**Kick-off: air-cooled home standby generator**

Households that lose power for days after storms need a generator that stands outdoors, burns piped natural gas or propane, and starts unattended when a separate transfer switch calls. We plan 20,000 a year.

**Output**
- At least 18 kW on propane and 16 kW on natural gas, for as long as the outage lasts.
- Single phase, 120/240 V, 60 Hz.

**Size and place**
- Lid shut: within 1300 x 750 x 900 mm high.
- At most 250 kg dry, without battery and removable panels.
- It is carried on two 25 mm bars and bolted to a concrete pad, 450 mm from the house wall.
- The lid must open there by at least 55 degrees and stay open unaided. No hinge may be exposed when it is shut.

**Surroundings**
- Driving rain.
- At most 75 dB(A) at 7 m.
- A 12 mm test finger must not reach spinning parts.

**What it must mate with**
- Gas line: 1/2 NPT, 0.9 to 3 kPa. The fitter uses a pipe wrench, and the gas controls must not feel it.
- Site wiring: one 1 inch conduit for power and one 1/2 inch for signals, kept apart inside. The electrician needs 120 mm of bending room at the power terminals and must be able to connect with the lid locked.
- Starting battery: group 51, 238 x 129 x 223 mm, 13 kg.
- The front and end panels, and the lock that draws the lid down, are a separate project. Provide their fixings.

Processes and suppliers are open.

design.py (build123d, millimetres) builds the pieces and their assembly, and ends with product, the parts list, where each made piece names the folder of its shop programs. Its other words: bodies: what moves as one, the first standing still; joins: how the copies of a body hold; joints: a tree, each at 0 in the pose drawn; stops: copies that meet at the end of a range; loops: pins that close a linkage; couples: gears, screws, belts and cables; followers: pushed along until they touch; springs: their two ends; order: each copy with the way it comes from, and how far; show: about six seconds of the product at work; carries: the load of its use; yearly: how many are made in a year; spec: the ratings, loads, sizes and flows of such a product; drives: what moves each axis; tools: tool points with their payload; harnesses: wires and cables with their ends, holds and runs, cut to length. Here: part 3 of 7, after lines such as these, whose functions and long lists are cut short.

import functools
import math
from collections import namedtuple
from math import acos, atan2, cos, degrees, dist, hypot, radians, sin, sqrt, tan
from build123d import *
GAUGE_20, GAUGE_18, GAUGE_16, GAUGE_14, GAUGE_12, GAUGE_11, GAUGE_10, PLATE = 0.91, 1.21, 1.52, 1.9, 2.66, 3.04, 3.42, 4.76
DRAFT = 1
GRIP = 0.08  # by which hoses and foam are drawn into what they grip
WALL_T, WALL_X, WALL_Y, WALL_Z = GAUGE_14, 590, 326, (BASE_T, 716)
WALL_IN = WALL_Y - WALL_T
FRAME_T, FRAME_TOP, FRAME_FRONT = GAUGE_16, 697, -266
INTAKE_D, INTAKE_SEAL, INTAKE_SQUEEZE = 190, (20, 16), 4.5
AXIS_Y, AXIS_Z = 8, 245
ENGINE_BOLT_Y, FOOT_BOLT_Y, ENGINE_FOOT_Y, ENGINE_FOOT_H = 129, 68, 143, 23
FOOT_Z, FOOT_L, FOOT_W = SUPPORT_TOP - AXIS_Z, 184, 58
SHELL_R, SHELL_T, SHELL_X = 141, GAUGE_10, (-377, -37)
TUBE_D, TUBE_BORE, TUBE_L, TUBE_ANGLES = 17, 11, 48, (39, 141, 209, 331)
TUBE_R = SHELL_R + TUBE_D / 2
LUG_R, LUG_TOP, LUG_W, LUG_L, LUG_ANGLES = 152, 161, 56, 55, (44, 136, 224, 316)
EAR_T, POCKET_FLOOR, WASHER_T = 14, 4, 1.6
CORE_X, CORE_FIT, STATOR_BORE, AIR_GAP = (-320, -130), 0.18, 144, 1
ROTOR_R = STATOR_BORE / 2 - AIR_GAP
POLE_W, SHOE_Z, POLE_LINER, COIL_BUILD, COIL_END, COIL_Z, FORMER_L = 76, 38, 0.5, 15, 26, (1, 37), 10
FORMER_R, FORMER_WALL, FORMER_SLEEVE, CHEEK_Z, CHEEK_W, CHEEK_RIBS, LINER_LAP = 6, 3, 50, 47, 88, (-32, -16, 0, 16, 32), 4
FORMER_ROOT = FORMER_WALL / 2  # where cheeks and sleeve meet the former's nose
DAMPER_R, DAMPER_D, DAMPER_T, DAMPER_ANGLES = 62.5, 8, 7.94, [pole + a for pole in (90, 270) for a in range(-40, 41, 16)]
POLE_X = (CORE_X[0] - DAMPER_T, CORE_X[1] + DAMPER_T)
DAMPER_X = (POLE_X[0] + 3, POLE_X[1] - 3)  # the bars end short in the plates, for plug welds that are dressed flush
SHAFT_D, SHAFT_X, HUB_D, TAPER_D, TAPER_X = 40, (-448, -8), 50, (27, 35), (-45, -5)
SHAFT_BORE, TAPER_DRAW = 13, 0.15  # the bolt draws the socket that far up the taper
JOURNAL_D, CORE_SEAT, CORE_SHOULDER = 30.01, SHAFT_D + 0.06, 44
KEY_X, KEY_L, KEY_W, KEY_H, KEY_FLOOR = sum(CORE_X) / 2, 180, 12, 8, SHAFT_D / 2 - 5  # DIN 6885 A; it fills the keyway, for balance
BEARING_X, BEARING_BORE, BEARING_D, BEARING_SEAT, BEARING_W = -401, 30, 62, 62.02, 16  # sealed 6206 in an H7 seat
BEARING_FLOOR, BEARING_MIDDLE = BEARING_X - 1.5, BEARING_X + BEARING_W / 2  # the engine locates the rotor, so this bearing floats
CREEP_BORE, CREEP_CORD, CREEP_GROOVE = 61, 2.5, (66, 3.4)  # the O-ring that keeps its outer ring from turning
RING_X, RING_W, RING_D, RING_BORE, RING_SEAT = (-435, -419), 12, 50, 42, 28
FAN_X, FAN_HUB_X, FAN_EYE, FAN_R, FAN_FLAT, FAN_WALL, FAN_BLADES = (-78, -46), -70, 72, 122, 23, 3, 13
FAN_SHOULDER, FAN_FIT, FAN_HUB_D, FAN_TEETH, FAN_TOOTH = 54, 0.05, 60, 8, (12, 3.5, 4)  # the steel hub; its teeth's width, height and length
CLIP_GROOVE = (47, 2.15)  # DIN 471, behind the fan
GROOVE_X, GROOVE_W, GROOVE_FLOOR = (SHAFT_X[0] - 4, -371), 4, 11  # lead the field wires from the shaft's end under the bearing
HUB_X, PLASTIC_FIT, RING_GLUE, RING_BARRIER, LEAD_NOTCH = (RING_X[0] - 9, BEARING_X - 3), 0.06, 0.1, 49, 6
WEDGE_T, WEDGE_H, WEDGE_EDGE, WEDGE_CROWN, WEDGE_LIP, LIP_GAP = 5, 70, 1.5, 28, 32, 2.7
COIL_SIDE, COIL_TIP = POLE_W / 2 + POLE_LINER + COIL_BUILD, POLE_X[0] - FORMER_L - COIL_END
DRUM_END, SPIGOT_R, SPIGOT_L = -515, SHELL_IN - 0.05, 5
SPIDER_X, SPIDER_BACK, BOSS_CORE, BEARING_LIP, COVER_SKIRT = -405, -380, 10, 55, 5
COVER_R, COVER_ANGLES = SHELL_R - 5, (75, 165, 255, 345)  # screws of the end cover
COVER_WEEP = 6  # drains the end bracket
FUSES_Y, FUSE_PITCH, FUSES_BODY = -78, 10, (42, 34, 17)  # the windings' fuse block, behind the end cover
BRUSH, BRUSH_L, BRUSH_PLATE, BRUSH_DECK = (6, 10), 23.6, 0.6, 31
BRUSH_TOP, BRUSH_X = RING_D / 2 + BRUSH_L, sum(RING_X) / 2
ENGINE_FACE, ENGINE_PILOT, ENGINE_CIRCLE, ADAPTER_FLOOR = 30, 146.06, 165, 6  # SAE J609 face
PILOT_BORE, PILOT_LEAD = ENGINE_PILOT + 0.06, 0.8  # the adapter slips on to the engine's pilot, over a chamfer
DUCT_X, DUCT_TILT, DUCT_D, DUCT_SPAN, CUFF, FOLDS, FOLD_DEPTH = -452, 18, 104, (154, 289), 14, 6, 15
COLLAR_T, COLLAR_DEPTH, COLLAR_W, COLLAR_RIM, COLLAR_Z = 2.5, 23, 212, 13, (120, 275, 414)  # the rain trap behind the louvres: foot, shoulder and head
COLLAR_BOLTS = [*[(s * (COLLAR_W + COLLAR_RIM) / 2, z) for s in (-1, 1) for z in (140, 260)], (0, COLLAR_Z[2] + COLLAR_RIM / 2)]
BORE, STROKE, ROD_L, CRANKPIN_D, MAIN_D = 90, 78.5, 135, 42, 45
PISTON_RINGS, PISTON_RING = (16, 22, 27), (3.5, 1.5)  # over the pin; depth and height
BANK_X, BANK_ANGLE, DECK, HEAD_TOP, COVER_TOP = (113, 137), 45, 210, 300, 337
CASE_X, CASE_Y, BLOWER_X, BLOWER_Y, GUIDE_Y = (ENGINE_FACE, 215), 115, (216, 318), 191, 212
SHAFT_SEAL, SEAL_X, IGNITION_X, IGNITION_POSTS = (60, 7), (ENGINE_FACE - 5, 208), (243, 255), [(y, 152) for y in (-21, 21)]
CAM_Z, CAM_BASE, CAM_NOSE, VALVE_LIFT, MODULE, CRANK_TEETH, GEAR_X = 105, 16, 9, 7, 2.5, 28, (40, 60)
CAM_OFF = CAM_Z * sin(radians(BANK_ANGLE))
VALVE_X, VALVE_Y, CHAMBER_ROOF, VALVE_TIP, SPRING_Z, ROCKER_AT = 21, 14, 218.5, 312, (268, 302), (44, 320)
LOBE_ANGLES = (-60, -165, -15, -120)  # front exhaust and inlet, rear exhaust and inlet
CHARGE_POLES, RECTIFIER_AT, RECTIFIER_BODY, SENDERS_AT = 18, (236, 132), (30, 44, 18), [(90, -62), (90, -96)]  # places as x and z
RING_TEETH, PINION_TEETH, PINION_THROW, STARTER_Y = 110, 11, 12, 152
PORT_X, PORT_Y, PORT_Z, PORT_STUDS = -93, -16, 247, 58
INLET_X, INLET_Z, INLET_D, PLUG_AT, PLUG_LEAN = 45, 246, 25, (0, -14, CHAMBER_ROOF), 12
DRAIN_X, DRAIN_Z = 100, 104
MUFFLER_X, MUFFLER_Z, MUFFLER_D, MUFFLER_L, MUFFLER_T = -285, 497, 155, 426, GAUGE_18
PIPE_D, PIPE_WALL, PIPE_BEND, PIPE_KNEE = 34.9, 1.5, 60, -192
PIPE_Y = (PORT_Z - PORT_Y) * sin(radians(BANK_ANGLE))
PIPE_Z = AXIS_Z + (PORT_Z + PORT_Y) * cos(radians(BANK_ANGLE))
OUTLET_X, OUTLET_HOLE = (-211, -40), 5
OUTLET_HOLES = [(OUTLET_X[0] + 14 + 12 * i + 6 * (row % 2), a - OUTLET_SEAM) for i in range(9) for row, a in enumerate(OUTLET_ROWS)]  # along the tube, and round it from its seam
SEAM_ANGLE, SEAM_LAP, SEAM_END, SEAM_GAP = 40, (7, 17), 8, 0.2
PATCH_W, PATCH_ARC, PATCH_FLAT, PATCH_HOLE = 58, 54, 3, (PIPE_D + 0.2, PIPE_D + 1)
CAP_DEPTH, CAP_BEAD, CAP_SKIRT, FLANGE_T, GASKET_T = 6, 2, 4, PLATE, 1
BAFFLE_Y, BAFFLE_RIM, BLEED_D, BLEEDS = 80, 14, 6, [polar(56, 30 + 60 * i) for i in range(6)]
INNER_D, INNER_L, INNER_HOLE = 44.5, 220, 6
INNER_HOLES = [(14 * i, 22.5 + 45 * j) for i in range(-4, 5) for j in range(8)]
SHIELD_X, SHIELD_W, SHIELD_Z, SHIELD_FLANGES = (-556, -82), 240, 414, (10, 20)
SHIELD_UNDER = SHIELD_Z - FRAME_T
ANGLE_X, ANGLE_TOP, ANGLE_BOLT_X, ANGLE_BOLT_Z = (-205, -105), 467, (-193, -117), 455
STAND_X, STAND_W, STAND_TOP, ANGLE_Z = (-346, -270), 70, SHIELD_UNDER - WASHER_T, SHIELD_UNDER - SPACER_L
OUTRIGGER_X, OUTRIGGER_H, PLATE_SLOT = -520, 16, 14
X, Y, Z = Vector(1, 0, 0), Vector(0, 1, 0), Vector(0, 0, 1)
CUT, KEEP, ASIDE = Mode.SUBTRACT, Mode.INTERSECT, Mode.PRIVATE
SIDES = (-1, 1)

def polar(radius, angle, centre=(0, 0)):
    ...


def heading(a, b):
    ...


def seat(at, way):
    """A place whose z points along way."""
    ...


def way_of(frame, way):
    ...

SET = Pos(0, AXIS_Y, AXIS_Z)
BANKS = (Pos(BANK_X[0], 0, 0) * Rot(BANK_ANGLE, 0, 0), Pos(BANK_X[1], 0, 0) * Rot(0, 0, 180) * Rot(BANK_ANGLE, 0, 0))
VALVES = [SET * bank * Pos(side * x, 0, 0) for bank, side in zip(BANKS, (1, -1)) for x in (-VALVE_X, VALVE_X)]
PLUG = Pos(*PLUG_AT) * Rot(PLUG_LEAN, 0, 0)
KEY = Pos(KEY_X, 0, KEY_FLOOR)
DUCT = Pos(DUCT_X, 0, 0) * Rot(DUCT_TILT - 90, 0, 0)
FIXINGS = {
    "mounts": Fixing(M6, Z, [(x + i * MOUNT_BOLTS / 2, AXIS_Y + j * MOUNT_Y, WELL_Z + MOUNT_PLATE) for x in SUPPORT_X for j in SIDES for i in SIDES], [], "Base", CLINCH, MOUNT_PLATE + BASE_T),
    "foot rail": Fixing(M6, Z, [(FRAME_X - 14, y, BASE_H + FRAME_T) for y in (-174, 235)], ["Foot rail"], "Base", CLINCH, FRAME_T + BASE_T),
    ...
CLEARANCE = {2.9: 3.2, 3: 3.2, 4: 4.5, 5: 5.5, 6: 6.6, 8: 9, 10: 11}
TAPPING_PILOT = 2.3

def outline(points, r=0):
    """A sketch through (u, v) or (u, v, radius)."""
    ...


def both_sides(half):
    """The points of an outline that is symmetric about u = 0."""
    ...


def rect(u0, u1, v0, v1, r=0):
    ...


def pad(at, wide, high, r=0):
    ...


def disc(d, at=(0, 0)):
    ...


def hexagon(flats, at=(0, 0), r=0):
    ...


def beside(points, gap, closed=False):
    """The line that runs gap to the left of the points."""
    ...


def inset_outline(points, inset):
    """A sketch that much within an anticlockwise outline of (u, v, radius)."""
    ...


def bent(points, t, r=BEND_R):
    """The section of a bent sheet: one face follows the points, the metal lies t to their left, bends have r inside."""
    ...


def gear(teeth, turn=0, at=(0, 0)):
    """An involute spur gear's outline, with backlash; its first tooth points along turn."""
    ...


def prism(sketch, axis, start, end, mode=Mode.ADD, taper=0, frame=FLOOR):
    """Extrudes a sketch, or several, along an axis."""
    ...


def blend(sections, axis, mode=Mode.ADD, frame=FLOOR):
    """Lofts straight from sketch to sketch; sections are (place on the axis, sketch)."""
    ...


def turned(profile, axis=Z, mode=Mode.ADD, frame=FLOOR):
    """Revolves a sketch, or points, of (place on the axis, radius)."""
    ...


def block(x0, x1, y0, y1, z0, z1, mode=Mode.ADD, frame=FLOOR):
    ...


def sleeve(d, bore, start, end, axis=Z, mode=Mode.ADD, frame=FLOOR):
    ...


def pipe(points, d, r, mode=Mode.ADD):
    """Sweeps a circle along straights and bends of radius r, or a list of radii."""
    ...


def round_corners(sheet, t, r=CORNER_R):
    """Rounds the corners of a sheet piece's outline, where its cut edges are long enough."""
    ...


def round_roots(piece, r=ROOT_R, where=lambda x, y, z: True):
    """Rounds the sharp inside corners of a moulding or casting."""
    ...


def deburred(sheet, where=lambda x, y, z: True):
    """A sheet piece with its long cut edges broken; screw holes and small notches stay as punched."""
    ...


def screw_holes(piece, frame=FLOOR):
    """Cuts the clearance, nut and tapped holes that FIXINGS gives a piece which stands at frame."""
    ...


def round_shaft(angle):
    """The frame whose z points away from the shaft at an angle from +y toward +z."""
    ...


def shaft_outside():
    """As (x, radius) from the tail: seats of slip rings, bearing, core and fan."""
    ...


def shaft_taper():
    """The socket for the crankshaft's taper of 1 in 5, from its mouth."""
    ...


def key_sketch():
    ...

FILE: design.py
def make_rotor_shaft():
    bore = [(x, SHAFT_BORE / 2) for x in (shaft_taper()[1][0], SHAFT_X[0])]
    with BuildPart() as shaft:
        turned([*shaft_outside(), *shaft_taper(), *bore], X)
        for s in SIDES:
            block(FAN_HUB_X, SHAFT_X[1], -HUB_D, HUB_D, s * FAN_FLAT, s * HUB_D, CUT)  # drives the fan
        sleeve(HUB_D + 2, CLIP_GROOVE[0], FAN_X[1], FAN_X[1] + CLIP_GROOVE[1], X, CUT)
        prism(key_sketch(), Z, 0, KEY_H, CUT, frame=KEY)
        for s in SIDES:
            prism(rect(*GROOVE_X, -GROOVE_W / 2, GROOVE_W / 2, GROOVE_W / 2), Z, s * GROOVE_FLOOR, s * HUB_D, CUT)
    return shaft.part


def make_rotor_key():
    with BuildPart() as key:
        prism(key_sketch(), Z, 0, KEY_H)
        chamfer(key.edges().filter_by(Plane.XY), 0.5)
    return key.part


def damper_holes():
    return [disc(DAMPER_D + 0.1, polar(DAMPER_R, a)) for a in DAMPER_ANGLES]


def keyway():
    return pad((0, KEY_FLOOR + KEY_H / 2), KEY_W + 0.04, KEY_H + 0.4, 0.25)


def make_rotor_core():
    lip = COIL_SIDE + LIP_GAP
    bay = [(POLE_W / 2, SHOE_Z), (lip, SHOE_Z), (lip, WEDGE_LIP), (ROTOR_R + 1, WEDGE_LIP)]
    with BuildPart() as core:
        sleeve(2 * ROTOR_R, SHAFT_D, *CORE_X, X)
        prism([outline([(s * y, way * z) for way in SIDES for y, z in bay[::way]]) for s in SIDES] + damper_holes(), X, *CORE_X, CUT)
        prism(keyway(), X, *CORE_X, CUT)
    return core.part


def wedge_section():
    """As (y, z); its flat back lies on the coils."""
    half = [(0, WEDGE_H / 2), (WEDGE_EDGE, WEDGE_H / 2), (WEDGE_T, WEDGE_CROWN / 2)]
    return [(COIL_SIDE + y, s * z) for s in SIDES for y, z in half[::-s]]


def make_coil_wedge():
    # Behind the lips of the pole shoes it holds the coils' sides against flying out
    with BuildPart() as wedge:
        prism(outline(wedge_section()), X, *CORE_X)
    return wedge.part


def make_damper_bar():
    with BuildPart() as bar:
        prism(disc(DAMPER_D), X, *DAMPER_X)
    return bar.part


def pole_sketch(radius, r):
    """The waist and both shoes, whose tips have the radius r."""
    poles = (disc(2 * radius) - [rect(s * POLE_W / 2, s * 2 * radius, -SHOE_Z, SHOE_Z, 1) for s in SIDES]).face()
    return poles.fillet_2d(r, [corner for corner in poles.vertices() if abs(corner.X) > COIL_SIDE])


def make_damper_plate():
    # Runs on under the coils, so that each side of its waist has 125 mm2; its shoes are drilled to balance the wound rotor to G2.5
    with BuildPart() as plate:
        prism(pole_sketch(ROTOR_R - 0.25, 3), X, 0, DAMPER_T)
        prism(pad((0, 0), CORE_SHOULDER + 0.5, CORE_SHOULDER + 5, CORE_SHOULDER / 2 + 0.25), X, 0, DAMPER_T, CUT)  # passes over the key
        prism(damper_holes(), X, 0, DAMPER_T, CUT)
    return plate.part


def make_coil_former():
    """Insulates the pole's end and the shaft from the field coils; its ribbed cheeks hold the end turns in. x = 0 lies on the damper plate."""
    wall, tip, rim = FORMER_WALL, FORMER_L + COIL_END, ROTOR_R - 1
    roof, draft = FORMER_L - wall, 0.6
    with BuildPart() as nose:
        prism(pad((0, 0), POLE_W - 0.2, 2 * CHEEK_Z + wall), X, 1, FORMER_L, taper=DRAFT)
        fillet(nose.edges().filter_by(Axis.Z).group_by(Axis.X)[-1], FORMER_R)
    with BuildPart() as hollow:
        prism(pad((0, 0), POLE_W - 2 * wall, 2 * CHEEK_Z - wall, 2), X, 0, roof, taper=DRAFT)
        fillet(hollow.edges().group_by(Axis.X)[-1], 1.5)
        prism(disc(FORMER_SLEEVE + 0.6), X, roof, 0, CUT, taper=DRAFT)
    with BuildPart() as former:
        prism(pole_sketch(rim, 3), X, 0, wall)
        add(nose.part)
        for s in SIDES:
            prism(rect(-CHEEK_W / 2, CHEEK_W / 2, s * CHEEK_Z, s * (CHEEK_Z + wall + 0.4), 1), X, wall, tip, taper=draft)
            for y in CHEEK_RIBS:
                blend([(x, rect(y - t / 2, y + t / 2, s * (CHEEK_Z + 1), s * z)) for x, t, z in ((wall, 2.6, sqrt(rim**2 - y**2) - 2), (tip - 1, 1.8, CHEEK_Z + wall + 1.5))], X)
        prism(disc(FORMER_SLEEVE), X, FORMER_L, tip, taper=draft)
        prism(disc(CORE_SHOULDER + 1.2), X, 0, tip, CUT, taper=draft)
        add(hollow.part, mode=CUT)
        round_roots(former, FORMER_ROOT, lambda x, y, z: abs(z) < CHEEK_Z + 1 and x > wall + 1)
        round_roots(former, where=lambda x, y, z: abs(z) > CHEEK_Z + wall and x > wall + 1)
    return former.part


def make_pole_liner():
    """Lines a coil bay from lip to lip, and laps the formers."""
    lip = COIL_SIDE + LIP_GAP
    half = [(lip, WEDGE_LIP), (lip, SHOE_Z), (POLE_W / 2, SHOE_Z)]
    with BuildPart() as liner:
        prism(bent([*half, *[(y, -z) for y, z in half[::-1]]], POLE_LINER, 0.5), X, POLE_X[0] - LINER_LAP, POLE_X[1] + LINER_LAP)
    return liner.part


def make_field_coil():
    def eye(side, end, r):
        return pad((middle, 0), 2 * (half + FORMER_L + end), POLE_W + 2 * (POLE_LINER + side), r)

    middle, half = sum(POLE_X) / 2, (POLE_X[1] - POLE_X[0]) / 2
    nose, root = half + FORMER_L, FORMER_ROOT
    with BuildPart() as coil:
        prism(eye(COIL_BUILD, COIL_END, 30), Z, COIL_Z[0], CHEEK_Z)
        prism(eye(0, 0, FORMER_R), Z, COIL_Z[0], CHEEK_Z, CUT)
        prism(Pos(middle, 0) * outline(both_sides([(half + LINER_LAP + 0.5, COIL_Z[1]), (nose, CHEEK_Z - root), (nose + 2 * root, CHEEK_Z + root)])), Y, -ROTOR_R, ROTOR_R, CUT)  # under the shoes
        sleeve(2 * ROTOR_R - 6, FORMER_SLEEVE, *SHAFT_X, X, KEEP)  # the end turns rise over the shaft to the cheeks
        turned(Pos(middle, 0) * outline(both_sides([(nose + 2 * root, FORMER_SLEEVE / 2 - root), (nose - root, FORMER_SLEEVE / 2 + 2 * root)])), X, CUT)  # over the roots of the sleeves
    return coil.part


def fan_bore():
    flat = FAN_FLAT - FAN_FIT / 2
    return (disc(HUB_D - FAN_FIT) & rect(-HUB_D, HUB_D, -flat, flat)).faces()[0]


def fan_teeth():
    wide, high, _ = FAN_TOOTH
    return (disc(FAN_HUB_D + 2 * high) - [disc(wide, polar((FAN_HUB_D + wide) / 2 + 1, 360 * (i + 0.5) / FAN_TEETH)) for i in range(FAN_TEETH)]).face()


def make_fan_hub():
    # Pressed on between the shaft's shoulder and the circlip; the fan is moulded round its toothed flange
    with BuildPart() as hub:
        prism(disc(FAN_HUB_D), X, FAN_HUB_X, FAN_X[1])
        prism(fan_teeth(), X, FAN_X[1] - FAN_WALL - FAN_TOOTH[2], FAN_X[1] - FAN_WALL)
        prism(fan_bore(), X, FAN_HUB_X, FAN_X[1], CUT)
    return hub.part


def make_alternator_fan():
    inner, back = FAN_X
    rib = back - FAN_WALL - 5.5
    with BuildPart() as blade:
        prism(rect(-1.3, 1.3, FAN_HUB_D / 2 + 1, FAN_R - 1.5), X, back - FAN_WALL, inner, taper=DRAFT)
        prism(outline([(rib, 0), (rib, FAN_EYE, 5), (inner, FAN_EYE + 1), (inner, 0)]), Y, -2, 2, CUT)
    with BuildPart() as fan:
        prism(disc(2 * FAN_R), X, back, back - FAN_WALL, taper=DRAFT)
        prism(disc(FAN_HUB_D + 2 * (FAN_TOOTH[1] + FAN_WALL)), X, back - FAN_WALL, back - 2 * FAN_WALL - FAN_TOOTH[2], taper=DRAFT)
        add([round_shaft(90 + 360 * i / FAN_BLADES) * blade.part for i in range(FAN_BLADES)])
        round_roots(fan)
        prism(disc(FAN_HUB_D), X, inner, back, CUT)
        add(make_fan_hub(), mode=CUT)
    return fan.part


# The fan's circlip, DIN 471 50 x 2
EXTERNAL_CIRCLIP_T = 2  # ring thickness
EXTERNAL_CIRCLIP_LUG = 6.9  # height of the lugs, across the ring
EXTERNAL_CIRCLIP_B = 5.1  # ring's width opposite the gap
EXTERNAL_CIRCLIP_HOLE = 2.5  # plier holes
EXTERNAL_CIRCLIP_WIDE = 5.0  # width of a lug, along the ring
EXTERNAL_CIRCLIP_GROOVE = 47  # groove diameter
EXTERNAL_CIRCLIP_GAP = 6.3  # gap between the lugs, fitted


def make_external_circlip_ring():
    inner = EXTERNAL_CIRCLIP_GROOVE / 2  # it sits on the groove's floor
    across = EXTERNAL_CIRCLIP_GAP / 2 + EXTERNAL_CIRCLIP_WIDE / 2  # from the middle to a plier hole
    with BuildPart() as ring:
        with BuildSketch() as flat:
            with Locations((0, 0.2 * EXTERNAL_CIRCLIP_B)):
                Circle(inner + 0.8 * EXTERNAL_CIRCLIP_B)  # off centre: the ring thins towards its lugs
            with Locations((-across, -0.6 * inner), (across, -0.6 * inner)):
                Rectangle(EXTERNAL_CIRCLIP_WIDE, inner + EXTERNAL_CIRCLIP_LUG, align=(Align.CENTER, Align.MAX))
            Circle(inner + EXTERNAL_CIRCLIP_LUG, mode=Mode.INTERSECT)
            Circle(inner, mode=Mode.SUBTRACT)
            Rectangle(EXTERNAL_CIRCLIP_GAP, inner + 2 * EXTERNAL_CIRCLIP_LUG, align=(Align.CENTER, Align.MAX), mode=Mode.SUBTRACT)
            fillet(flat.vertices(), 0.15 * EXTERNAL_CIRCLIP_B)
            down = math.sqrt((inner + EXTERNAL_CIRCLIP_LUG - EXTERNAL_CIRCLIP_HOLE) ** 2 - across**2)
            with Locations((-across, -down), (across, -down)):
                Circle(EXTERNAL_CIRCLIP_HOLE / 2, mode=Mode.SUBTRACT)  # for the pliers
        extrude(amount=EXTERNAL_CIRCLIP_T)
    return ring.part


def lead_notches():
    for x, end, s in zip(RING_X, HUB_X, SIDES):
        prism(pad((0, s * RING_BORE / 2), LEAD_NOTCH, RING_SEAT), X, end, x - s * (RING_W / 2 - 1), CUT, taper=DRAFT)


def make_slip_ring_hub():
    # Each ring slides on from its own end up to the barrier, its lead in an open notch; the hub is then pressed on to a knurl
    with BuildPart() as hub:
        sleeve(RING_BORE - RING_GLUE, RING_SEAT - PLASTIC_FIT, *HUB_X, X)
        sleeve(RING_BARRIER, RING_SEAT, RING_X[0] + RING_W / 2, RING_X[1] - RING_W / 2, X)
        lead_notches()
    return hub.part


def make_slip_ring():
    with BuildPart() as ring:
        sleeve(RING_D, RING_BORE, -RING_W / 2, RING_W / 2, X)
    return ring.part


def brush_sketch(x, grown):
    return pad((x, 0), *[side + 2 * grown for side in BRUSH], 0.8 + grown)


def make_brush_holder():
    low, top, draft, half = RING_D / 2 + 2, BRUSH_TOP, 0.6, BRUSH_DECK / 2
    screws = [at[:2] for at in FIXINGS["brush cap"].points]
    with BuildPart() as holder:
        prism(rect(BRUSH_X - half, SPIDER_X - 0.5, -half, half, 2), Z, top, top - 2.2, taper=draft)
        prism([brush_sketch(x, 2.2) for x in RING_X], Z, top, low, taper=draft)
        prism([disc(6.1, at) for at in screws], Z, top, top - 11, taper=draft)
        prism(rect(RING_X[1], SPIDER_X - 1, -0.8, 0.8), Z, top, top - 10, taper=draft)
        prism(rect(SPIDER_X - 3, SPIDER_X, -29, 29), Z, top, top - 12, taper=draft)
        round_roots(holder)
        prism([outline([(y - 3, top), (y - 2.75, z - 2.75, 2.6), (y + 2.75, z - 2.75, 2.6), (y + 3, top)]) for _, y, z in FIXINGS["brush holder"].points], X, SPIDER_X - 3, SPIDER_X, CUT)
        prism([brush_sketch(x, 0.3) for x in RING_X], Z, top, low, CUT, taper=draft)
        prism([disc(TAPPING_PILOT + 0.1, at) for at in screws], Z, top, top - 9, CUT, taper=draft)
    return holder.part


def make_brush_cap():
    with BuildPart() as cap:
        prism(pad((BRUSH_X, 0), BRUSH_DECK, BRUSH_DECK, 2), Z, BRUSH_TOP, BRUSH_TOP + 2, taper=2)
        prism([disc(5, (x, 0)) for x in RING_X], Z, BRUSH_TOP, BRUSH_TOP + 2, CUT, taper=2)  # for the field leads
        screw_holes("Brush cap", SET)
    return cap.part


def make_brush():
    """Carbon, pressed spring and cap; z = 0 runs on the ring."""
    with BuildPart() as brush:
        prism(brush_sketch(0, 0), Z, 0, 14)
        sleeve(5.5, 4.5, 14, BRUSH_L - BRUSH_PLATE)  # the coil spring
        prism(brush_sketch(0, 0.2), Z, BRUSH_L - BRUSH_PLATE, BRUSH_L)
    return brush.part

def make_fuse_block():
    # Fuses the sensing and auxiliary leads where they leave the windings
    wide, long, high = FUSES_BODY
    with BuildPart() as fuses:
        prism(rect(FUSES_Y - wide / 2, -39, -29, 29, 3), X, SPIDER_X, SPIDER_X - 3)
        prism(pad((FUSES_Y, 0), wide, long, 2), X, SPIDER_X - 3, SPIDER_X - high)
        prism([pad((FUSES_Y + (i - 1.5) * FUSE_PITCH, 0), 8, 26, 2) for i in range(4)], X, SPIDER_X - high, SPIDER_X - high - 4)  # carriers
        screw_holes("Fuse block", SET)
    return fuses.part


def spigot(face, way):
    """The register that centres a casting in the shell, as (x, radius) from its tip to its face."""
    return [(face + way * SPIGOT_L, SPIGOT_R - 1), (face + way * (SPIGOT_L - 1), SPIGOT_R), (face, SPIGOT_R)]


def ear_pockets(half, face, floor, angle):
    # They core an ear out on both sides of its bolt
    prism([outline([(s * y, z) for y, z in half], 1.5) for s in SIDES], X, face, floor, CUT, taper=3, frame=round_shaft(angle))


def adapter_casting():
    """A bell with four ears, each between two gussets."""
    face, floor = SHELL_X[1], ENGINE_FACE - ADAPTER_FLOOR
    tip, back, crest = face - SPIGOT_L, face + EAR_T, TUBE_R + 9.5
    drum = [(face, SHELL_R), (ENGINE_FACE, SHELL_R - 2, 6), (ENGINE_FACE, 0)]
    with BuildPart() as gap:
        prism(outline(both_sides([(22, SHELL_R - 14), (4.5, crest + 4)])), X, floor, back, taper=1)
        fillet(gap.edges().group_by(Axis.X)[0], 2)
    with BuildPart() as ear:
        prism(outline(both_sides([(25, SHELL_R - 9), (9.5, crest, 9)])), X, face, floor, taper=1)
        prism(outline([(back - 1, crest + 0.4), (floor, SHELL_R - 4), (floor, crest + 0.4)]), Y, -30, 30, CUT)
        add(gap.part, mode=CUT)
    with BuildPart() as adapter:
        turned([(face, 0), *drum], X)
        add([round_shaft(a) * ear.part for a in TUBE_ANGLES])
        round_roots(adapter)
        turned([(tip, 0), *spigot(face, -1), (face, 0)], X)
        turned([(tip, 0), (tip, SHELL_R - 5.6), (floor, SHELL_R - 6.9, 4), (floor, PILOT_BORE / 2), (ENGINE_FACE, PILOT_BORE / 2), (ENGINE_FACE, 0)], X, CUT)
        for a in (*TUBE_ANGLES, 90, 270):
            blend([(floor, rect(-1.8, 1.8, 98, SHELL_R - 5)), (floor - 27, rect(-1.2, 1.2, SHELL_R - 5.5, SHELL_R - 5))], X, frame=round_shaft(a))
        round_roots(adapter, 1, lambda x, y, z: hypot(y, z) < SHELL_R - 5.5)
        for a in TUBE_ANGLES:
            ear_pockets([(2.5, SHELL_R - 1.6), (18.5, SHELL_R - 2.8), (11.5, TUBE_R + 1.5)], face, back - POCKET_FLOOR, a)
        round_roots(adapter, where=lambda x, y, z: abs(x - back + POCKET_FLOOR) < 1e-3)
        prism([disc(8.2, at[1:]) for at in FIXINGS["shell"].points], X, face, back, CUT, taper=2)  # drilled and tapped
        prism([disc(CLEARANCE[10] + 0.6, at[1:]) for at in FIXINGS["adapter"].points], X, floor, ENGINE_FACE, CUT, taper=3)
    return adapter.part


def make_adapter():
    with BuildPart() as adapter:
        add(adapter_casting())
        turned([(ENGINE_FACE - PILOT_LEAD, 0), (ENGINE_FACE - PILOT_LEAD, PILOT_BORE / 2), (ENGINE_FACE, PILOT_BORE / 2 + PILOT_LEAD), (ENGINE_FACE, 0)], X, CUT)
        prism([disc(10, at[1:]) for at in FIXINGS["shell"].points], X, SHELL_X[1], SHELL_X[1] + EAR_T, CUT)
    return adapter.part


def drum_room():
    tip = SHELL_X[0] + SPIGOT_L
    return [(DRUM_END, 0), (DRUM_END, SHELL_R - 3.7), (SPIDER_BACK + 1.2, SHELL_R - 5.3), (tip, SHELL_R - 5.15), (tip, 0)]


def bracket_casting():
    """A drum with the air spigot, and four spokes that carry the bearing."""
    face = SHELL_X[0]
    tip, back = face + SPIGOT_L, face - EAR_T
    with BuildPart() as bracket:
        for a in LUG_ANGLES:
            prism(outline(both_sides([(47, SHELL_R - 12), (LUG_W / 2 - 3, LUG_TOP, 4)])), X, face, back - 1, taper=2, frame=round_shaft(a))
        turned([(back - 1, SHELL_R - 2), (back + 1, LUG_R + 16), (back - 1, LUG_R + 16)], X, CUT)
        turned([(DRUM_END, 0), (DRUM_END, SHELL_R - 1.4), (face, SHELL_R), (face, 0)], X)
        round_roots(bracket)
        turned([(face, 0), *spigot(face, 1)[::-1], (tip, 0)], X)
        turned([(100, 0), (100, DUCT_D / 2 + 1.2), (DUCT_SPAN[0] + CUFF, DUCT_D / 2), (DUCT_SPAN[0] + CUFF, 0)], frame=DUCT)
        turned(drum_room(), X, CUT)
        for a in LUG_ANGLES:
            ear_pockets([(1.2, SHELL_R - 1.6), (37, SHELL_R - 5.6), (LUG_W / 2 - 5, LUG_TOP - 3), (7.5, LUG_TOP - 3), (7.5, LUG_R - 5), (1.2, LUG_R - 8)], face, back + POCKET_FLOOR, a)
        prism([disc(6.4, polar(LUG_R, a)) for a in LUG_ANGLES], X, face, back - 1, CUT, taper=2)  # drilled and tapped
        prism(disc(DUCT_D - 5), Z, DUCT_SPAN[0] + CUFF, 100, CUT, taper=1.5, frame=DUCT)
        for a in COVER_ANGLES:
            prism(pad((0, COVER_R), 9.2, 8.8, 2.5), X, SPIDER_BACK, DRUM_END, taper=0.55, frame=round_shaft(a))
        prism(disc(BEARING_D + 12), X, SPIDER_BACK, SPIDER_X, taper=1.5)
        for a in LUG_ANGLES:
            prism(outline(both_sides([(2.8, 30), (2.3, SHELL_R - 3)])), X, SPIDER_BACK, SPIDER_X + 2, taper=2, frame=round_shaft(a))
        for _, y, z in FIXINGS["brush holder"].points + FIXINGS["winding fuses"].points:
            prism(disc(12, (y, z)), X, SPIDER_BACK, SPIDER_X, taper=1.5)
            prism(rect(-2.5, 2.5, 30, hypot(y, z)), X, SPIDER_BACK, SPIDER_X + 2, taper=2, frame=round_shaft(heading((0, 0), (y, z))))
            prism(disc(6, (y, z)), X, SPIDER_BACK, SPIDER_BACK - BOSS_CORE, CUT, taper=3)
            prism(disc(3.5, (y, z)), X, SPIDER_X, SPIDER_X + BOSS_CORE, CUT, taper=2)  # drilled and tapped
        round_roots(bracket, where=lambda x, y, z: x > SPIDER_X and BEARING_D / 2 < hypot(y, z) < BEARING_D)
        round_roots(bracket, where=lambda x, y, z: x < SPIDER_BACK - 1 and BEARING_D < hypot(y, z) < SPIGOT_R - 0.5)
        round_roots(bracket, where=lambda x, y, z: abs(x - back - POCKET_FLOOR) < 1e-3 and hypot(y, z) > SPIGOT_R)
        round_roots(bracket, 2, lambda x, y, z: x < back - 4 and hypot(y, z) > SPIGOT_R + 1)
        turned([(SPIDER_X, 0), (SPIDER_X, BEARING_LIP / 2), (BEARING_FLOOR, BEARING_LIP / 2), *bearing_seat()[::-1], (SPIDER_BACK, 0)], X, CUT)
    return bracket.part


def bearing_seat():
    return [(SPIDER_BACK, BEARING_SEAT / 2 + 1), (SPIDER_BACK - 1, BEARING_SEAT / 2), (BEARING_FLOOR, BEARING_SEAT / 2)]


def make_end_bracket():
    with BuildPart() as bracket:
        add(bracket_casting())
        prism(disc(CREEP_GROOVE[0]), X, *[BEARING_MIDDLE + s * CREEP_GROOVE[1] / 2 for s in SIDES], CUT)
        screw_holes("End bracket", SET)
    return bracket.part


def make_creep_ring():
    with BuildPart() as cord:
        turned(disc(CREEP_CORD, (0, (CREEP_BORE + CREEP_CORD) / 2)))
    return cord.part


def make_end_cover():
    with BuildPart() as cover:
        turned([(DRUM_END - 3, 0), (DRUM_END - 3, SHELL_R + 1.8, 3.5), (DRUM_END + COVER_SKIRT, SHELL_R + 2.1), (DRUM_END + COVER_SKIRT, SHELL_R - 0.4), (DRUM_END, SHELL_R - 0.6), (DRUM_END, 0)], X)
        for a in range(0, 360, 60):
            prism(rect(-0.8, 0.8, 30.5, 132), X, DRUM_END, DRUM_END + 7, taper=DRAFT, frame=round_shaft(a))
        turned([(DRUM_END, 29.7), (DRUM_END + 7, 29.85), (DRUM_END + 7, 31.15), (DRUM_END, 31.3)], X)
        round_roots(cover)
        prism(disc(COVER_WEEP, (0, -COVER_R)), X, DRUM_END - 3, DRUM_END, CUT)
        screw_holes("End cover", SET)
    return cover.part


def bellows_line():
    """The inner face of the bellows, as (z, radius)."""
    (start, end), r = DUCT_SPAN, (DUCT_D - GRIP) / 2
    step = (end - start - 2 * CUFF) / FOLDS / 2
    return [(start, r), *[(start + CUFF + i * step, r + FOLD_DEPTH * (i % 2)) for i in range(2 * FOLDS + 1)], (end, r)]


def make_air_bellows():
    with BuildPart() as bellows:
        turned(bent(bellows_line(), 2, 1.5))
    return bellows.part


def collar_sketch(inset, deep=0):
    """The rain trap's outline as (x, z), that deep in front of the rear wall: its roof follows the duct, its floor falls to the wall."""
    foot, shoulder, head = COLLAR_Z
    half, drop = COLLAR_W / 2 - deep / 20, deep * tan(radians(DUCT_TILT + 3))
    return Pos(DUCT_X, 0) * inset_outline(both_sides([(half, foot + deep / 8, 8), (half, shoulder - drop, 30), (half - 50, head - drop, 45)]), inset)


def collar_form(inset):
    """The trap and its spigot, or the room that much within them."""
    tip, deep, r = DUCT_SPAN[1] - CUFF, COLLAR_DEPTH - inset, DUCT_D / 2 - inset
    with BuildPart() as form:
        turned([(tip, 0), (tip, r), (tip + 70, r + 1.2), (tip + 70, 0)], frame=SET * DUCT)
        block(-WALL_X, 0, WALL_IN - deep, 2 * WALL_Y, 0, FRAME_TOP, CUT)
        blend([(WALL_IN - at, collar_sketch(inset, at)) for at in (0, deep)], Y)
    return form.part


def make_air_collar():
    """Spigot for the bellows on a shallow trap, in which the air rises from the louvres and leaves its rain behind."""
    t = COLLAR_T
    with BuildPart() as collar:
        add(collar_form(0))
        blend([(WALL_IN - at, collar_sketch(-COLLAR_RIM, at)) for at in (0, t)], Y)
        add(collar_form(t), mode=CUT)
        round_roots(collar)
        for x, z in COLLAR_BOLTS:
            prism(disc(5.5), Z, -2 * t, 2 * t, CUT, frame=seat((DUCT_X + x, WALL_IN - t / 2, z), way_of(DUCT, Z)))
    return collar.part


# ---------------------------------------------------------------- exhaust

def folded_heat_shield():
    half = SHIELD_W / 2
    with BuildPart() as shield:
        prism(bent([(AXIS_Y + y, SHIELD_Z - drop) for y, drop in ((half, SHIELD_FLANGES[1]), (half, 0), (-half, 0), (-half, SHIELD_FLANGES[0]))], FRAME_T), X, *SHIELD_X)
        round_corners(shield, FRAME_T)
        prism(rect(ANGLE_X[0] - 6, ANGLE_X[1] + 6, -2.5, GAUGE_14 + 2.5, 1), Z, SHIELD_UNDER, SHIELD_Z, CUT)
        screw_holes("Heat shield")
    return shield.part


def make_heat_shield():
    return deburred(folded_heat_shield())


def make_muffler_angle():
    """Stands on the alternator and reaches up through the slot in the heat shield."""
    with BuildPart() as angle:
        prism(bent([(-25, ANGLE_Z), (GAUGE_14, ANGLE_Z), (GAUGE_14, ANGLE_TOP)], GAUGE_14), X, *ANGLE_X)
        round_corners(angle, GAUGE_14, 5)
        screw_holes("Muffler angle")
    return angle.part


def pipe_path(bank):
    """From the port's flange to the muffler's end chamber, in the muffler's frame."""
    y = SIDES[bank] * PIPE_Y
    knee = Vector(PIPE_KNEE - MUFFLER_X, y, PIPE_Z - MUFFLER_Z)
    aim = Vector(0, y - SIDES[bank] * 20, 0)
    return [(BANK_X[bank] + PORT_X - 3 - MUFFLER_X, y, knee.Z), knee, knee + (aim - knee).normalized() * 90]


def exhaust_pipe(bank):
    with BuildPart() as tube:
        pipe(pipe_path(bank), PIPE_D, PIPE_BEND)
        pipe(pipe_path(bank), PIPE_D - 2 * PIPE_WALL, PIPE_BEND, CUT)
    return tube.part


def make_front_exhaust_pipe():
    return exhaust_pipe(0)


def make_rear_exhaust_pipe():
    return exhaust_pipe(1)


def port_sketch():
    return outline([(26.5, 0, 24), (0, PORT_STUDS / 2 + 26, 11), (-26.5, 0, 24), (0, -PORT_STUDS / 2 - 26, 11)])


def port_plate(bore, t):
    with BuildPart() as plate:
        prism(port_sketch(), Z, 0, t)
        prism([disc(bore), *[disc(CLEARANCE[8], (0, s * PORT_STUDS / 2)) for s in SIDES]], Z, 0, t, CUT)
    return plate.part


def make_exhaust_flange():
    return port_plate(PIPE_D + 0.1, FLANGE_T)


def make_exhaust_gasket():
    """As the nuts squeeze it, from 1.25."""
    return port_plate(32, GASKET_T)


def muffler_wrap():
    """The rolled sheet: its end is joggled over its start, except where the caps' rims fold over."""
    r, t, half = MUFFLER_D / 2, MUFFLER_T, MUFFLER_L / 2
    seam, lean = Rot(0, SEAM_ANGLE, 0), degrees(sum(SEAM_LAP) / 2 / r)
    crest = polar(r + t + 0.05, 90 - lean)
    with BuildPart() as wrap:
        revolve(seam * Plane.YZ.location * rect(-half, half, r - t, r), -Axis.Y, 360 - degrees(SEAM_GAP / r))
        block(0, SEAM_LAP[0], SEAM_END - half - 1, half + 1 - SEAM_END, r - 5, r + 1, CUT, frame=seam)
        prism(bent([(0, r), (2, r), polar(-6, -lean, crest), polar(5, -lean, crest)], -t, 1.5), Y, SEAM_END - half, half - SEAM_END, frame=seam)
    return wrap.part


def make_muffler_shell():
    with BuildPart() as shell:
        add(muffler_wrap())
        for bank in (0, 1):
            pipe(pipe_path(bank)[1:], PIPE_D + 0.2, 0, CUT)
        prism(disc(PIPE_D + 0.2), X, 0, -MUFFLER_D, CUT)
    return shell.part


def make_muffler_patch():
    """Doubles the shell where a pipe passes it; it lies on top of the shell, its hole oval for a pipe that leans."""
    r, half = MUFFLER_D / 2, PATCH_ARC / 2
    apex, leg = (0, r / cos(radians(half))), r * tan(radians(half)) + PATCH_FLAT
    with BuildPart() as patch:
        prism(bent([polar(leg, 180 + half, apex), apex, polar(leg, -half, apex)], MUFFLER_T, r), Y, -PATCH_W / 2, PATCH_W / 2)
        prism(pad((0, 0), *PATCH_HOLE, PATCH_HOLE[0] / 2), Z, 0, MUFFLER_D, CUT)
    return patch.part


def patch_place(bank):
    _, knee, mouth = pipe_path(bank)
    far, near = hypot(knee.X, knee.Z), hypot(mouth.X, mouth.Z)
    y = knee.Y + (mouth.Y - knee.Y) * (far - (MUFFLER_D + MUFFLER_T) / 2) / (far - near)
    return Pos(0, y, 0) * Rot(0, degrees(atan2(knee.X, knee.Z)), 0)


def cap_line():
    """The inner face of a muffler cap as (y, radius), from its middle to the edge of its skirt; y = 0 is the shell's end."""
    r, wall = MUFFLER_D / 2, MUFFLER_D / 2 - 2 * CAP_BEAD
    return [(-1, 0), (-1, 22), (-CAP_DEPTH, r - 12), (-CAP_DEPTH, wall - 1), (CAP_BEAD, wall), (CAP_BEAD, r), (-CAP_SKIRT, r)]


def make_muffler_cap():
    """A dished end with a bead, whose skirt goes over the shell."""
    t = MUFFLER_T
    rounds = [(0, 0), (150, 150 + t), (8, 8 - t), (2.5 + t, 2.5), (CAP_BEAD, CAP_BEAD + t), (CAP_BEAD, CAP_BEAD + t), (0, 0)]
    inner, outer = [[(*at, r[i]) for at, r in zip(line, rounds)] for i, line in enumerate((cap_line(), beside(cap_line(), -t)))]
    with BuildPart() as cap:
        turned(inner + outer[::-1], Y)
    return cap.part


def baffle_section():
    r = MUFFLER_D / 2 - MUFFLER_T
    return bent([(0, 0), (0, r), (BAFFLE_RIM, r)], -MUFFLER_T, 4)


def baffle_holes():
    return [disc(INNER_D + 0.1), *[disc(BLEED_D, at) for at in BLEEDS]]


def make_muffler_baffle():
    with BuildPart() as baffle:
        turned(baffle_section(), Y)
        prism(baffle_holes(), Y, -1, 3, CUT)
    return baffle.part


def perforated_tube(d, span, hole, places):
    """Rolled from pierced strip, along x, with its welded seam underneath."""
    with BuildPart() as tube:
        sleeve(d, d - 2 * MUFFLER_T, *span, X)
        punch = prism(disc(hole), Z, -d / 4, -d, ASIDE)
        add([Pos(x, 0, 0) * Rot(a, 0, 0) * punch for x, a in places], mode=CUT)
    return tube.part


def make_outlet_tube():
    return perforated_tube(PIPE_D, OUTLET_X, OUTLET_HOLE, OUTLET_HOLES)


def make_muffler_tube():
    # Leads the gas of both end chambers into the middle one
    return perforated_tube(INNER_D, (-INNER_L / 2, INNER_L / 2), INNER_HOLE, INNER_HOLES)


def make_outlet_plug():
    with BuildPart() as plug:
        prism(disc(PIPE_D), X, OUTLET_X[0] - MUFFLER_T, OUTLET_X[0])
    return plug.part


def make_muffler_plate():
    near = GAUGE_14 - AXIS_Y
    with BuildPart() as plate:
        prism(outline([(60, 25), (105, 25, 3), (184, -32, 3), (184, -56, 3), (40, -56)]), Y, near, near + GAUGE_11)
        prism([disc(MUFFLER_D), rect(40, 58, -60, -40)], Y, near, near + GAUGE_11, CUT)
        slots = [pad((x - MUFFLER_X, ANGLE_BOLT_Z - MUFFLER_Z), PLATE_SLOT, CLEARANCE[8], CLEARANCE[8] / 2) for x in ANGLE_BOLT_X]  # take up the scatter of the welded pipes
        prism(slots, Y, near, near + GAUGE_11, CUT)
    return plate.part


# ---------------------------------------------------------------- the engine, bought whole

def case_sketch(inset):
    half = [(CASE_Y, FOOT_Z + 8), (CASE_Y, 50), (84, 90), (84, 150), (45, 190)]
    return outline(beside(both_sides(half), inset, closed=True), 14)


def make_engine_crankcase():
    x0, x1 = CASE_X
    bolts = [(s * y, z) for s in SIDES for y, z in ((CASE_Y - 3, -114), (76, 148), (30, 184))]  # of the closure plate
    with BuildPart() as case:
        prism(case_sketch(0), X, x0, x1)
        for x in (x0 + 10, x0 + 17.6):  # the closure plate's joint
            prism(case_sketch(-4), X, x, x + 7)
        prism(rect(43, 213, -ENGINE_FOOT_Y, ENGINE_FOOT_Y, 4), Z, FOOT_Z, FOOT_Z + ENGINE_FOOT_H)
        prism(disc(ENGINE_PILOT), X, x0 - 5, x0)
        prism([disc(20, (s * (CASE_Y + 1), z)) for s in SIDES for z in (-52, -10)], X, x0 + 17, x0 + 42)
        prism([disc(22, at) for at in bolts], X, x0 - 6, x0 + 36)
        prism([hexagon(10, at) for at in bolts], X, x0 - 13, x0 - 6)
        prism([disc(13, at) for at in ((100, -12), (157, -16), (66, -66), (142, -108))] + [pad((50, -20), 16, 17, 2)], Y, -CASE_Y, -CASE_Y - 15)
        prism([disc(13, at) for at in ((76, -22), (72, -84), (184, -34), (186, -70))] + [pad((185, -52), 10, 18, 4)], Y, -CASE_Y, -CASE_Y - 1)
        prism(rect(x0 + 36, x1 - 12, -116, -110, 2), Y, 1 - CASE_Y, -CASE_Y - 2.5, taper=15)  # rib over the foot
        for bank in BANKS:
            prism(disc(BORE + 14), Z, 60, DECK, frame=bank)
            fin = prism(rect(-64, 64, -66, 60, 22), Z, 0, 2.5, ASIDE)
            add([bank * Pos(0, 0, z) * fin for z in range(135, DECK, 9)])
        prism(case_sketch(6), X, x0 + 8, x1 - 8, CUT)
        for bank in BANKS:
            prism(disc(BORE + 14), Z, 86, DECK, frame=bank)
            prism(rect(-34, 34, 46, 88, 10), Z, 103, DECK, frame=bank)
            prism(disc(BORE), Z, 60, DECK, CUT, frame=bank)
            prism([disc(12.1, (s * VALVE_X, CAM_OFF)) for s in SIDES], Z, 100, DECK, CUT, frame=bank)
        for x, s in zip(BANK_X, SIDES):
            prism([pad(at, 10, 10) for at in IGNITION_POSTS], X, x + 44, IGNITION_X[0], frame=Rot(-s * BANK_ANGLE, 0, 0))
        prism([disc(70), disc(34, (0, CAM_Z))], X, 178, x1)
        prism([disc(20, p[1:]) for p in FIXINGS["adapter"].points], X, x0, x0 + 24)
        prism(disc(MAIN_D + 0.08), X, x0 - 5, x1, CUT)
        prism(disc(20.06, (0, CAM_Z)), X, x0 + 2, 200, CUT)
        prism(disc(14, (DRAIN_X, DRAIN_Z - AXIS_Z)), Y, -ENGINE_FOOT_Y, -100, CUT)
        block(110, 200, CASE_Y, STARTER_Y - 36, -20, 20)  # starter pad
        prism([disc(4, (100, -12)), disc(7, (50, -20))], Y, -CASE_Y - 15, -CASE_Y + 1, CUT)
        for x in SEAL_X:
            prism(disc(SHAFT_SEAL[0]), X, x, x + SHAFT_SEAL[1], CUT)
        prism([disc(11, (x, s * ENGINE_BOLT_Y)) for x in (60, 76) for s in SIDES], Z, FOOT_Z, FOOT_Z + ENGINE_FOOT_H, CUT)
        screw_holes("Engine crankcase", SET)
    return case.part


def make_engine_crankshaft():
    near, far = BANK_X[0] - 12, BANK_X[1] + 12
    web = outline([(-34, -STROKE / 2 - 30, 24), (34, -STROKE / 2 - 30, 24), (34, 0), (62, 30, 8), (30, 66, 30), (-30, 66, 30), (-62, 30, 8), (-34, 0)])
    with BuildPart() as crank:
        turned([(TAPER_X[0], 0), (TAPER_X[0], TAPER_D[0] / 2), (TAPER_X[1], TAPER_D[1] / 2), (10, TAPER_D[1] / 2), (15, MAIN_D / 2), (near - 20, MAIN_D / 2), (near - 20, 0)], X)
        prism(web, X, near - 20, near)
        prism(disc(CRANKPIN_D, (0, -STROKE / 2)), X, near, far)
        prism(web, X, far, far + 20)
        turned([(far + 20, 0), (far + 20, 30), (177.8, 30), (177.8, MAIN_D / 2), (220, MAIN_D / 2), (262, 18), (262, 24), (266, 24), (266, 0)], X)
        prism(hexagon(18), X, 266, 274)  # the flywheel's bolt
        prism(gear(CRANK_TEETH, 90), X, *GEAR_X)
        prism(disc(60), X, 38.2, GEAR_X[0])
        prism(disc(12), X, TAPER_X[0], TAPER_X[0] + 36, CUT)
    return crank.part


def make_engine_flywheel():
    with BuildPart() as wheel:
        turned([(220, MAIN_D / 2), (220, 42), (244, 46), (244, 108), (228, 110), (228, 130), (258, 130), (262, 60), (262, 18)], X)
        prism((gear(RING_TEETH) - disc(250)).faces()[0], X, 230, 240)
        blade = prism(rect(72, 126, -1.5, 1.5), X, 256, 300, ASIDE)
        add([Rot(20 * i, 0, 0) * blade for i in range(18)])
        sleeve(254, INTAKE_D, 300, 303, X)
    return wheel.part


def make_engine_charging_stator():
    # Under the flywheel's magnets; it gives 15 A while the engine runs
    with BuildPart() as stator:
        sleeve(140, 104, CASE_X[1], 240, X)
        prism([Rot(0, 0, 360 * i / CHARGE_POLES) * rect(68, 106, -8, 8) for i in range(CHARGE_POLES)], X, 228, 240)
    return stator.part


def make_engine_rectifier():
    # Rectifier and regulator of the charging stator, 14.2 V
    wide, long, high = RECTIFIER_BODY
    with BuildPart() as rectifier:
        prism(pad(RECTIFIER_AT, wide, long, 3), Y, BLOWER_Y, BLOWER_Y + high)
        prism([pad((RECTIFIER_AT[0] + x, RECTIFIER_AT[1] + 12), 3, long) for x in (-9, -3, 3, 9)], Y, BLOWER_Y + high / 2, BLOWER_Y + high, CUT)
    return rectifier.part


def engine_sender(d, long):
    # In the crankcase's oil gallery; the engine's own loom leads it to the socket
    with BuildPart() as sender:
        prism(hexagon(d + 2), Z, 0, 8)
        prism(disc(d), Z, 8, long)
    return sender.part


def make_engine_ignition_module():
    # The flywheel's magnet passes the legs of its core
    with BuildPart() as module:
        prism(rect(-28, 28, 124, 160, 4), X, *IGNITION_X)
        prism([disc(260.6), rect(-16, 16, 120, 142)], X, *IGNITION_X, CUT)
        prism(disc(28, (sum(IGNITION_X) / 2 + 6, 152)), Y, -14, 14)
    return module.part


def make_engine_oil_pump():
    # On the camshaft's end, with its pick-up and strainer
    wall = CASE_X[1] - 8
    with BuildPart() as pump:
        sleeve(64, 34, wall - 18, wall, X, frame=Pos(0, 0, CAM_Z))
        pipe([(wall - 9, -24, CAM_Z), (wall - 9, -52, CAM_Z), (wall - 9, -52, -124), (150, 0, -124)], 12, 16)
        turned([(-134, 0), (-134, 32), (-128, 32), (-114, 14), (-114, 0)], frame=Pos(150, 0, 0))
    return pump.part


def make_engine_spark_plug():
    with BuildPart() as plug:
        turned([(-1, 0), (-1, 1.2), (2, 1.2), (2, 7), (19, 7), (19, 9), (22, 9), (22, 5.3), (51, 5.3), (51, 0)])
        prism(hexagon(16), Z, 22, 30)
    return plug.part


def make_engine_rod():
    """From the crankpin at the origin up z."""
    with BuildPart() as rod:
        prism([disc(58), disc(30, (0, ROD_L))], X, -11.8, 11.8)
        prism(outline(both_sides([(15, 20), (9, ROD_L - 8)])), X, -7, 7)
        prism([disc(CRANKPIN_D + 0.06), disc(20.05, (0, ROD_L))], X, -12, 12, CUT)
    return rod.part


def make_engine_piston():
    """With its pin, at the origin."""
    with BuildPart() as piston:
        prism(disc(BORE - 0.1), Z, -20, 34)
        for z in PISTON_RINGS:
            sleeve(BORE, BORE - 2 * PISTON_RING[0] - 0.6, z, z + PISTON_RING[1], mode=CUT)
        prism(pad((0, 0), 24.2, 76, 8), Z, -20, 26, CUT)
        prism(disc(20), X, -13, 13)
    return piston.part


def make_engine_piston_ring():
    deep, high = PISTON_RING
    with BuildPart() as ring:
        sleeve(BORE - 0.06, BORE - 2 * deep, 0, high)
        block(0, BORE, -0.2, 0.2, 0, high, CUT)
    return ring.part


def cover_sketch(inset):
    return outline(beside(both_sides([(49, -16), (50, 38), (69, 68), (38, 116)]), inset, closed=True), max(14 - inset / 2, 5))


def cylinder_head(side):
    """side: the way along the bank's x in which the exhaust leaves."""
    port = seat((-side * PORT_X, PORT_Y, PORT_Z), side * X)
    with BuildPart() as head:
        prism(outline([(-55, DECK), (100, DECK), (110, 286), (-8, 286), (-55, 239)]), X, -62, 62)
        slot = prism([rect(-63, 63, -56, -36), rect(side * 63, -side * 24, 92, 112)], Z, 0, 5, ASIDE)
        add([Pos(0, 0, z) * slot for z in range(DECK + 6, 250, 9)], mode=CUT)
        prism(cover_sketch(3), Z, 284, HEAD_TOP)
        prism(disc(42), Z, -50, -7, frame=port)
        prism(port_sketch(), Z, -7, 0, frame=port)
        prism([disc(8, (0, s * PORT_STUDS / 2)) for s in SIDES], Z, 0, 19, frame=port)
        prism(disc(31), Z, -62, 0, CUT, frame=port)
        prism(disc(BORE), Z, DECK, CHAMBER_ROOF, CUT)
        prism([disc(7.06, (s * VALVE_X, VALVE_Y)) for s in SIDES] + [disc(14, (s * VALVE_X, CAM_OFF)) for s in SIDES], Z, DECK, HEAD_TOP, CUT)
        prism([disc(28, (s * VALVE_X, VALVE_Y)) for s in SIDES], Z, SPRING_Z[0], HEAD_TOP, CUT)
        prism([disc(29, (s * VALVE_X, VALVE_Y)) for s in SIDES], Z, CHAMBER_ROOF, 250, CUT)
        pipe([(-side * INLET_X, 112, INLET_Z), (-side * INLET_X, 60, INLET_Z), (-side * VALVE_X, VALVE_Y, 236)], INLET_D, 30, CUT)
        turned([(-3, 0), (-3, 7), (19, 7), (19, 12), (70, 12), (70, 0)], mode=CUT, frame=PLUG)
        prism(pad((0, ROCKER_AT[0]), 29.6, 18, 3), Z, HEAD_TOP, ROCKER_AT[1] + 8)
        prism(disc(10, ROCKER_AT), X, -29, 29)
        for s in SIDES:
            prism(disc(14, ROCKER_AT), X, s * 27.2, s * 29)
    return head.part


def make_engine_front_head():
    return cylinder_head(-1)


def make_engine_rear_head():
    return cylinder_head(1)


def make_engine_rocker_cover():
    def dome(inset, mode):
        with BuildPart() as form:
            prism(cover_sketch(6 + inset), Z, HEAD_TOP, COVER_TOP + 1, taper=3)
            prism(inset_outline([(-40, COVER_TOP - 53, 0), (130, COVER_TOP - 53, 0), (130, COVER_TOP, 0), (17, COVER_TOP, 10)], inset), X, -70, 70, KEEP)
            fillet(form.edges().filter_by(lambda e: e.bounding_box().min.Z > HEAD_TOP + 1), 5 - inset)
        add(form.part, mode=mode)

    with BuildPart() as cover:
        prism(cover_sketch(0), Z, HEAD_TOP, HEAD_TOP + 3)
        fillet(cover.edges().group_by(Axis.Z)[-1], 2)
        dome(0, Mode.ADD)
        dome(1.2, CUT)
        prism(hexagon(12, (0, 33)), Z, COVER_TOP, COVER_TOP + 6)
    return cover.part


def make_engine_rocker_gasket():
    with BuildPart() as gasket:
        prism((cover_sketch(-1.5) - cover_sketch(3)).faces(), Z, HEAD_TOP - 6, HEAD_TOP)
    return gasket.part


def make_engine_port_cap():
    """A capped elbow on the front head."""
    with BuildPart() as cap:
        turned([(12, 0), (12, 6), (27, 6, 2), (27, 0)], frame=Pos(-30, 0, 0))
        pipe([(0, 0, 0), (-30, 0, 0), (-30, 0, 12)], 7, 8)
    return cap.part


def make_engine_oil_cap():
    with BuildPart() as cap:
        turned([(0, 0), (0, 24), (11, 24, 3), (11, 16, 2), (4, 15), (4, 0)], frame=Pos(0, 73, COVER_TOP))
        prism([hexagon(31, (0, 33), 4), pad((0, 100), 14, 16, 4)], Z, COVER_TOP, COVER_TOP + 3)
        prism(disc(19, (0, 33)), Z, COVER_TOP, COVER_TOP + 3, CUT)
        prism(bent([(52, COVER_TOP + 6), (40, COVER_TOP + 18), (20, COVER_TOP + 16), (19, COVER_TOP + 1)], 1.5, 6), X, -8, 8)  # tether
    return cap.part


def make_engine_camshaft():
    reach = CAM_BASE + VALVE_LIFT - CAM_NOSE
    flank = degrees(acos((CAM_BASE - CAM_NOSE) / reach))
    ramp = outline([polar(CAM_BASE, -flank), polar(CAM_NOSE, -flank, (reach, 0)), polar(CAM_NOSE, flank, (reach, 0)), polar(CAM_BASE, flank)])
    lobe = (disc(2 * CAM_BASE) + ramp + disc(2 * CAM_NOSE, (reach, 0))).faces()[0]
    with BuildPart() as cam:
        prism(disc(20), X, 32.2, 199.8)
        prism(gear(2 * CRANK_TEETH, -90 + 90 / CRANK_TEETH), X, *GEAR_X)
        for valve, angle in zip(VALVES, LOBE_ANGLES):
            prism(Rot(0, 0, angle) * lobe, X, valve.position.X - 5, valve.position.X + 5)
    return cam.part


def make_engine_pushrod():
    """With its hydraulic lifter."""
    foot = CAM_OFF + CAM_BASE
    with BuildPart() as rod:
        turned([(foot, 0), (foot, 12.5), (foot + 3, 12.5), (foot + 3, 6), (foot + 60, 6), (foot + 60, 4), (VALVE_TIP, 4, 3.9), (VALVE_TIP, 0)])
    return rod.part


def make_engine_rocker():
    under = VALVE_TIP - ROCKER_AT[1]
    with BuildPart() as rocker:
        prism(outline(both_sides([(35, under), (35, under + 4), (0, 10, 12)])), X, -6, 6)
        prism(disc(10.06), X, -6, 6, CUT)
    return rocker.part


def make_engine_valve():
    """With its spring retainer."""
    with BuildPart() as valve:
        turned([(CHAMBER_ROOF - 2, 0), (CHAMBER_ROOF - 2, 17), (CHAMBER_ROOF, 17), (CHAMBER_ROOF, 14), (CHAMBER_ROOF + 7, 3.5), (SPRING_Z[1], 3.5), (SPRING_Z[1], 12), (SPRING_Z[1] + 2, 12), (SPRING_Z[1] + 3, 3.5), (VALVE_TIP, 3.5, 3.4), (VALVE_TIP, 0)])
    return valve.part


def make_engine_valve_spring():
    with BuildPart() as spring:
        sleeve(24, 18, 0, SPRING_Z[1] - SPRING_Z[0])
    return spring.part
